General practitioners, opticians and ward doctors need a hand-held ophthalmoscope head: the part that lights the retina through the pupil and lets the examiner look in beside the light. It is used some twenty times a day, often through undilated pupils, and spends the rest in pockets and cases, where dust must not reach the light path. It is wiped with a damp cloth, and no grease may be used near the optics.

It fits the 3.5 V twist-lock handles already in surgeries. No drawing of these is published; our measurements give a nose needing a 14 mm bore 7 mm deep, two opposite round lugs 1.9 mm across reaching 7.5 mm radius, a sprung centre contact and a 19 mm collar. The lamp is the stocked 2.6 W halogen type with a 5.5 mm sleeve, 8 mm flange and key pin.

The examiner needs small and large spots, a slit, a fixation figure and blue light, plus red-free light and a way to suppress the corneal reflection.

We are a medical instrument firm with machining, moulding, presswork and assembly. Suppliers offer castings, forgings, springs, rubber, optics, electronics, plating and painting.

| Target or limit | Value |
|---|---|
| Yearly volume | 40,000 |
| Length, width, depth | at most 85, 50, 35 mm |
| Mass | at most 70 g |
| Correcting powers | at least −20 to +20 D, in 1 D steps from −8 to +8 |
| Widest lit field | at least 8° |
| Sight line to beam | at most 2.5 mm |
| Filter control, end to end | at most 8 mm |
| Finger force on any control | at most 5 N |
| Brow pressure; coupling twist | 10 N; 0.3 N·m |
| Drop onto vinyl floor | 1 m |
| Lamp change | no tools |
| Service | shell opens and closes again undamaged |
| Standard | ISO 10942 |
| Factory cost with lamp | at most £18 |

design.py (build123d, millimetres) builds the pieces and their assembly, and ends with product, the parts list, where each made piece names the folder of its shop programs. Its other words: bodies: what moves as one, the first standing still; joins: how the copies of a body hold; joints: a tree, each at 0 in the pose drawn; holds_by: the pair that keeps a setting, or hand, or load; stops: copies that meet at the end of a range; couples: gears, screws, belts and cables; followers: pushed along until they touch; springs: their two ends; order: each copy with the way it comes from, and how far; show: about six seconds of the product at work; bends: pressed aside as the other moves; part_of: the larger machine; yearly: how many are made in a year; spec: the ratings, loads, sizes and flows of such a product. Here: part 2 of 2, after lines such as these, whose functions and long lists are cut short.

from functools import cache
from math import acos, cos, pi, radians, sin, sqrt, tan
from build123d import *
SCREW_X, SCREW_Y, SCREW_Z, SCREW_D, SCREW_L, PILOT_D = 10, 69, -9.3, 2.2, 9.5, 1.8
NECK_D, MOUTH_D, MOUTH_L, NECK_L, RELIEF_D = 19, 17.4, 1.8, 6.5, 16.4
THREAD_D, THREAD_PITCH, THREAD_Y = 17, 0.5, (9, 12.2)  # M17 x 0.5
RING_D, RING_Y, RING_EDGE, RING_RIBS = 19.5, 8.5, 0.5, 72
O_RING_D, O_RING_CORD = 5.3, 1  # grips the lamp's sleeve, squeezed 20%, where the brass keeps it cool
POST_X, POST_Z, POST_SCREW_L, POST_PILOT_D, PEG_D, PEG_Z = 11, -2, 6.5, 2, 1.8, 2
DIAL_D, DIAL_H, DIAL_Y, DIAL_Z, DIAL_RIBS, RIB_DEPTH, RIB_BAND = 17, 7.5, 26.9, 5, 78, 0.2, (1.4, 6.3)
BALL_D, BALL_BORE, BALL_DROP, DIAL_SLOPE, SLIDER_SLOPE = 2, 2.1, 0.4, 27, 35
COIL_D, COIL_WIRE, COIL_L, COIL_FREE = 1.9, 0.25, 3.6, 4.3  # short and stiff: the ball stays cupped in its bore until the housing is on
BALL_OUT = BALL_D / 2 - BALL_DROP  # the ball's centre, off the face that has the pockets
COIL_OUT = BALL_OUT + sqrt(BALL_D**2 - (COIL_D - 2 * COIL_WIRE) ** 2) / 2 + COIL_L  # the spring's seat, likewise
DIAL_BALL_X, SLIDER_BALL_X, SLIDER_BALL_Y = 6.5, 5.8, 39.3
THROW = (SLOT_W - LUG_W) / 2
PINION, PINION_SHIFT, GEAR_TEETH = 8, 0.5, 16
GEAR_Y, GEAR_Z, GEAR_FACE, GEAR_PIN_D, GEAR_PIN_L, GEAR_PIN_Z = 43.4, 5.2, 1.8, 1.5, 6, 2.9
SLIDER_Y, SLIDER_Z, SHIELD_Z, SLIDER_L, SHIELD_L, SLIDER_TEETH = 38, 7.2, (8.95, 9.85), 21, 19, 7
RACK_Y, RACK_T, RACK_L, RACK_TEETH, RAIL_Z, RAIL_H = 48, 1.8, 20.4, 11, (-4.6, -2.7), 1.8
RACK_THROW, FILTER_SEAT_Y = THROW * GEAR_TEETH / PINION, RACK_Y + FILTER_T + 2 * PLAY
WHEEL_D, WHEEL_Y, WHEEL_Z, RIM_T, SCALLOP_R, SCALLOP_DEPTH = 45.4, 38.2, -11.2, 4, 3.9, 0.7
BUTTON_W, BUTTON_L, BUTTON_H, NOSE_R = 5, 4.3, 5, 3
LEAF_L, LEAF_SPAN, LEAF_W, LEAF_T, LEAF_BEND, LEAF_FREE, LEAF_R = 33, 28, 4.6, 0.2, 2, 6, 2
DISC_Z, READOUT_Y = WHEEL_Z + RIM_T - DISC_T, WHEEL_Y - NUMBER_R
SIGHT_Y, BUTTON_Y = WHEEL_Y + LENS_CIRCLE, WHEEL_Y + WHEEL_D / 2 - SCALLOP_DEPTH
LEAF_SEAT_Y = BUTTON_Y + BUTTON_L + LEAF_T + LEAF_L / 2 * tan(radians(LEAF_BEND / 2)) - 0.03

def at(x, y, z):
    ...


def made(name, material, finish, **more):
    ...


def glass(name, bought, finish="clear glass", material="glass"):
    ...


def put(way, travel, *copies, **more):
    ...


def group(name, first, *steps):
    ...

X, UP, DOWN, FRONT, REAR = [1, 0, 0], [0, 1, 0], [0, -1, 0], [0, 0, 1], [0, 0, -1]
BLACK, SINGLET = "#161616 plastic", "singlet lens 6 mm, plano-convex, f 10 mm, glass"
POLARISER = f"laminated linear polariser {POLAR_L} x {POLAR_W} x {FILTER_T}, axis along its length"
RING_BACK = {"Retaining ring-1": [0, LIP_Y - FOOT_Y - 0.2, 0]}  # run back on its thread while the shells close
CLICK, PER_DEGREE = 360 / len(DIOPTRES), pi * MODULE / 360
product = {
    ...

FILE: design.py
    "pieces": {
        **made("Front housing", "ABS", BLACK),
        **made("Rear cover", "ABS", BLACK),
        **made("Brow bumper", "rubber EPDM", "black rubber"),
        **made("Neck", "brass C360", "chrome", threads=[{"male": True, "d": THREAD_D, "pitch": THREAD_PITCH, "from": [0, THREAD_Y[1], 0], "to": [0, THREAD_Y[0], 0]}]),
        **made("Retaining ring", "PBT-GF30", BLACK, threads=[{"male": False, "d": THREAD_D, "pitch": THREAD_PITCH, "from": [0, 0, 0], "to": [0, 0, THREAD_Y[1] - RING_Y]}]),
        **made("Optical base", "zinc", "black paint"),
        **made("Mirror holder", "PBT-GF30", BLACK),
        **made("Aperture dial", "PC", BLACK),
        **made("Aperture plate", "stainless steel 304", "blackened steel"),
        **made("Slider", "PA6", BLACK),
        **made("Stepped gear", "acetal (POM)", BLACK),
        **made("Filter rack", "PC", BLACK),
        **made("Wheel rim", "ABS", BLACK, set=True),
        **made("Lens disc", "acrylic", "clear"),
        **made("Number film", "PET", BLACK),  # clear film, printed black round the dioptre numbers
        **made("Index button", "acetal (POM)", "white plastic"),
        **made("Index spring", "stainless spring steel 301", "stainless steel", flexible=True),
        **made("Magnifier", "acrylic", "clear"),
        **made("Magnifier retainer", "ABS", BLACK),
        **made("Detent spring", "stainless spring steel 301", "stainless steel"),
        "Screw": {"bought": f"TAPPING {SCREW_D}x{SCREW_L}"},
        "Holder screw": {"bought": f"TAPPING {SCREW_D}x{POST_SCREW_L}"},
        "Detent ball": {"bought": f"BALL {BALL_D}"},
        "O-ring": {"bought": f"ORING {O_RING_D}x{O_RING_CORD}", "material": "rubber FKM"},
        "Gear pin": {"bought": f"ISO2338 {GEAR_PIN_D}x{GEAR_PIN_L}"},
        "Lamp": {"bought": "halogen lamp 3.5 V 2.6 W, steel sleeve with key pin and centre contact", "material": "glass", "finish": "stainless steel", "grams": 1.2},
        **glass("Condenser lens", SINGLET),
        **glass("Objective lens", SINGLET),
        **glass("Mirror", "notched front-surface mirror glass 7 x 5 x 0.7", "chrome"),  # aluminised
        **glass("Front window", "anti-reflection coated window glass 9 x 12.4 x 0.7"),
        **glass("Rear window", "anti-reflection coated window glass 12.5 x 10 x 0.5"),
        **glass("Peephole pane", "anti-reflection coated round window glass 7 x 0.7"),
        **glass("Cobalt filter", "cobalt blue filter glass 3.6 x 0.5", "blue glass"),
        **glass("Red-free filter", "green filter glass 5 x 0.5", "green glass"),
        **glass("Beam polariser", POLARISER, "grey glass", "acetate"),  # dyed PVA between acetate sheets
        **glass("Viewing polariser", POLARISER, "grey glass", "acetate"),  # the same laminate, laid crosswise
    },
    "bodies": {
        "head": ["Front housing-1"],
        "lens wheel": ["Lens disc-1", "Wheel rim-1", "Number film-1"],
        "button": ["Index button-1"],
        "ring": ["Retaining ring-1"],
        "dial": ["Aperture dial-1", "Aperture plate-1", "Cobalt filter-1"],
        "dial ball": ["Detent ball-1"],
        "slider": ["Slider-1"],
        "slider ball": ["Detent ball-2"],
        "gear": ["Stepped gear-1"],
        "rack": ["Filter rack-1", "Red-free filter-1", "Beam polariser-1", "Viewing polariser-1"],
    },
    "joins": [
        ["Neck-1", "Optical base-1", "press"],
        ["Lamp-1", "O-ring-1", "press"],  # a friction fit that is pulled out by hand to change the lamp
        ["Brow bumper-1", "Rear cover-1", "snap"],  # its two plugs grip in the screw wells too
        ["Mirror holder-1", "Gear pin-1", "overmould"], ["Magnifier retainer-1", "Rear cover-1", "press"],
        ["Condenser lens-1", "Optical base-1", "glue"], ["Front window-1", "Front housing-1", "glue"],
        ["Peephole pane-1", "Rear cover-1", "glue"],
        *[[copy, "Mirror holder-1", "glue"] for copy in ("Objective lens-1", "Mirror-1", "Rear window-1")],
        ["Aperture plate-1", "Aperture dial-1", "glue"], ["Cobalt filter-1", "Aperture plate-1", "glue"],
        *[[copy, "Filter rack-1", "glue"] for copy in ("Red-free filter-1", "Beam polariser-1", "Viewing polariser-1")],
        ["Wheel rim-1", "Lens disc-1", "weld"],  # ultrasonic; the rim's energy director melts into its flash trap
        ["Number film-1", "Lens disc-1", "glue"],
    ],
    "joints": [
        {"name": "focus", "type": "hinge", "on": "head", "moves": "lens wheel", "at": at(0, WHEEL_Y, DISC_Z), "axis": FRONT, "holds_by": ["Index button-1", "Wheel rim-1"]},
        {"name": "index", "type": "slide", "on": "head", "moves": "button", "at": at(0, BUTTON_Y + 2, DISC_Z), "axis": UP, "range": [0, SCALLOP_DEPTH]},
        {"name": "aperture", "type": "hinge", "on": "head", "moves": "dial", "at": at(0, DIAL_Y + DIAL_H / 2, DIAL_Z), "axis": UP, "holds_by": ["Detent ball-1", "Aperture dial-1"]},
        {"name": "dial click", "type": "slide", "on": "head", "moves": "dial ball", "at": at(DIAL_BALL_X, DIAL_Y - BALL_OUT, DIAL_Z), "axis": DOWN, "range": [0, BALL_DROP]},
        {"name": "filter", "type": "slide", "on": "head", "moves": "slider", "at": at(0, SLIDER_BALL_Y, SHIELD_Z[0]), "axis": X, "range": [-THROW, THROW], "holds_by": ["Detent ball-2", "Slider-1"]},
        {"name": "slider click", "type": "slide", "on": "head", "moves": "slider ball", "at": at(SLIDER_BALL_X, SLIDER_BALL_Y, SLIDER_Z - BALL_OUT), "axis": REAR, "range": [0, BALL_DROP]},
        {"name": "ring", "type": "screw", "on": "head", "moves": "ring", "at": at(0, THREAD_Y[0], 0), "axis": UP, "pitch": THREAD_PITCH, "range": [360 * (NECK_L - RING_Y) / THREAD_PITCH, 0]},
        {"name": "gear", "type": "hinge", "on": "head", "moves": "gear", "at": at(0, GEAR_Y, GEAR_Z + GEAR_FACE), "axis": FRONT},
        {"name": "rack", "type": "slide", "on": "head", "moves": "rack", "at": at(0, RACK_Y + RACK_T / 2, 0), "axis": X, "range": [-RACK_THROW, RACK_THROW]},
    ],
    "stops": [{"joint": "filter", "at": end, "between": ["Slider-1", "Front housing-1"]} for end in (-THROW, THROW)],
    "couples": [
        {"follows": "gear", "drive": "filter", "ratio": 1 / (PER_DEGREE * PINION), "between": ["Stepped gear-1", "Slider-1"]},
        {"follows": "rack", "drive": "gear", "ratio": -PER_DEGREE * GEAR_TEETH, "between": ["Filter rack-1", "Stepped gear-1"]},
    ],
    "followers": [
        {"joint": "index", "between": ["Index button-1", "Wheel rim-1"], "toward": -1},
        {"joint": "dial click", "between": ["Detent ball-1", "Aperture dial-1"], "toward": -1},
        {"joint": "slider click", "between": ["Detent ball-2", "Slider-1"], "toward": -1},
    ],
    "bends": [["Index spring-1", "Index button-1"]],

    "springs": [
        {"copy": "Index spring-1", "from": ["head", at(LEAF_SPAN / 2, LEAF_SEAT_Y, DISC_Z)], "to": ["button", at(0, BUTTON_Y + BUTTON_L, DISC_Z)]},  # it slides on a seat at each end
        {"copy": "Detent spring-1", "from": ["head", at(DIAL_BALL_X, DIAL_Y - COIL_OUT, DIAL_Z)], "to": ["dial ball", at(DIAL_BALL_X, DIAL_Y - COIL_OUT + COIL_L, DIAL_Z)]},
        {"copy": "Detent spring-2", "from": ["head", at(SLIDER_BALL_X, SLIDER_BALL_Y, SLIDER_Z - COIL_OUT)], "to": ["slider ball", at(SLIDER_BALL_X, SLIDER_BALL_Y, SLIDER_Z - COIL_OUT + COIL_L)]},
    ],
    "order": [
        {"put": ["Neck-1"]},
        *put(DOWN, 15, "O-ring-1"),  # folded to pass the bore
        *put(UP, 20, "Retaining ring-1", "Optical base-1", "Condenser lens-1", "Detent spring-1", "Detent ball-1"),
        group("dial", "Aperture dial-1", *put(UP, 12, "Aperture plate-1", "Cobalt filter-1")),
        group("holder", "Mirror holder-1", *put(FRONT, 15, "Gear pin-1", "Mirror-1"), *put(DOWN, 8, "Objective lens-1"), *put(REAR, 5, "Rear window-1")),
        *put(UP, 15, "@dial", "@holder"),
        *put(UP, 35, "Holder screw-1", "Holder screw-2"),
        *put(FRONT, 12, "Detent spring-2", "Detent ball-2"),
        group("rack", "Filter rack-1", *put(DOWN, 5, "Red-free filter-1", "Beam polariser-1"), *put(FRONT, 12, "Viewing polariser-1")),
        *put(X, 32, "@rack"),
        *put(FRONT, 12, "Stepped gear-1", "Slider-1"),
        group("housing", "Front housing-1", *put(REAR, 20, "Front window-1")),
        *put(FRONT, 25, "@housing", aside=RING_BACK),
        group("wheel", "Lens disc-1", *put(REAR, 8, "Wheel rim-1", "Number film-1")),
        group("cover", "Rear cover-1", *put(FRONT, 12, "Index spring-1", "Index button-1", "Magnifier-1", "Magnifier retainer-1", "@wheel")),
        *put(REAR, 15, "@cover", aside=RING_BACK),
        *put(REAR, 15, "Screw-1", "Screw-2", "Brow bumper-1", "Peephole pane-1"),
        *put(DOWN, 25, "Lamp-1"),
    ],
    "show": [
        {"light": True, "seconds": 0.5},
        {"move": {"aperture": 120}, "seconds": 1.3},
        {"move": {"filter": -THROW}, "seconds": 0.7},
        {"move": {"filter": THROW}, "seconds": 1},
        {"move": {"filter": 0}, "seconds": 0.5},
        {"move": {"focus": 14 * CLICK}, "seconds": 2.2},
    ],
    "spec": {"volts": 3.5, "watts": 2.6, "size": [45, 76, 30], "grams": 62,
             "work": [{"drive": "filter", "by": "finger", "out": "rack", "travel": 2 * RACK_THROW}]},
}
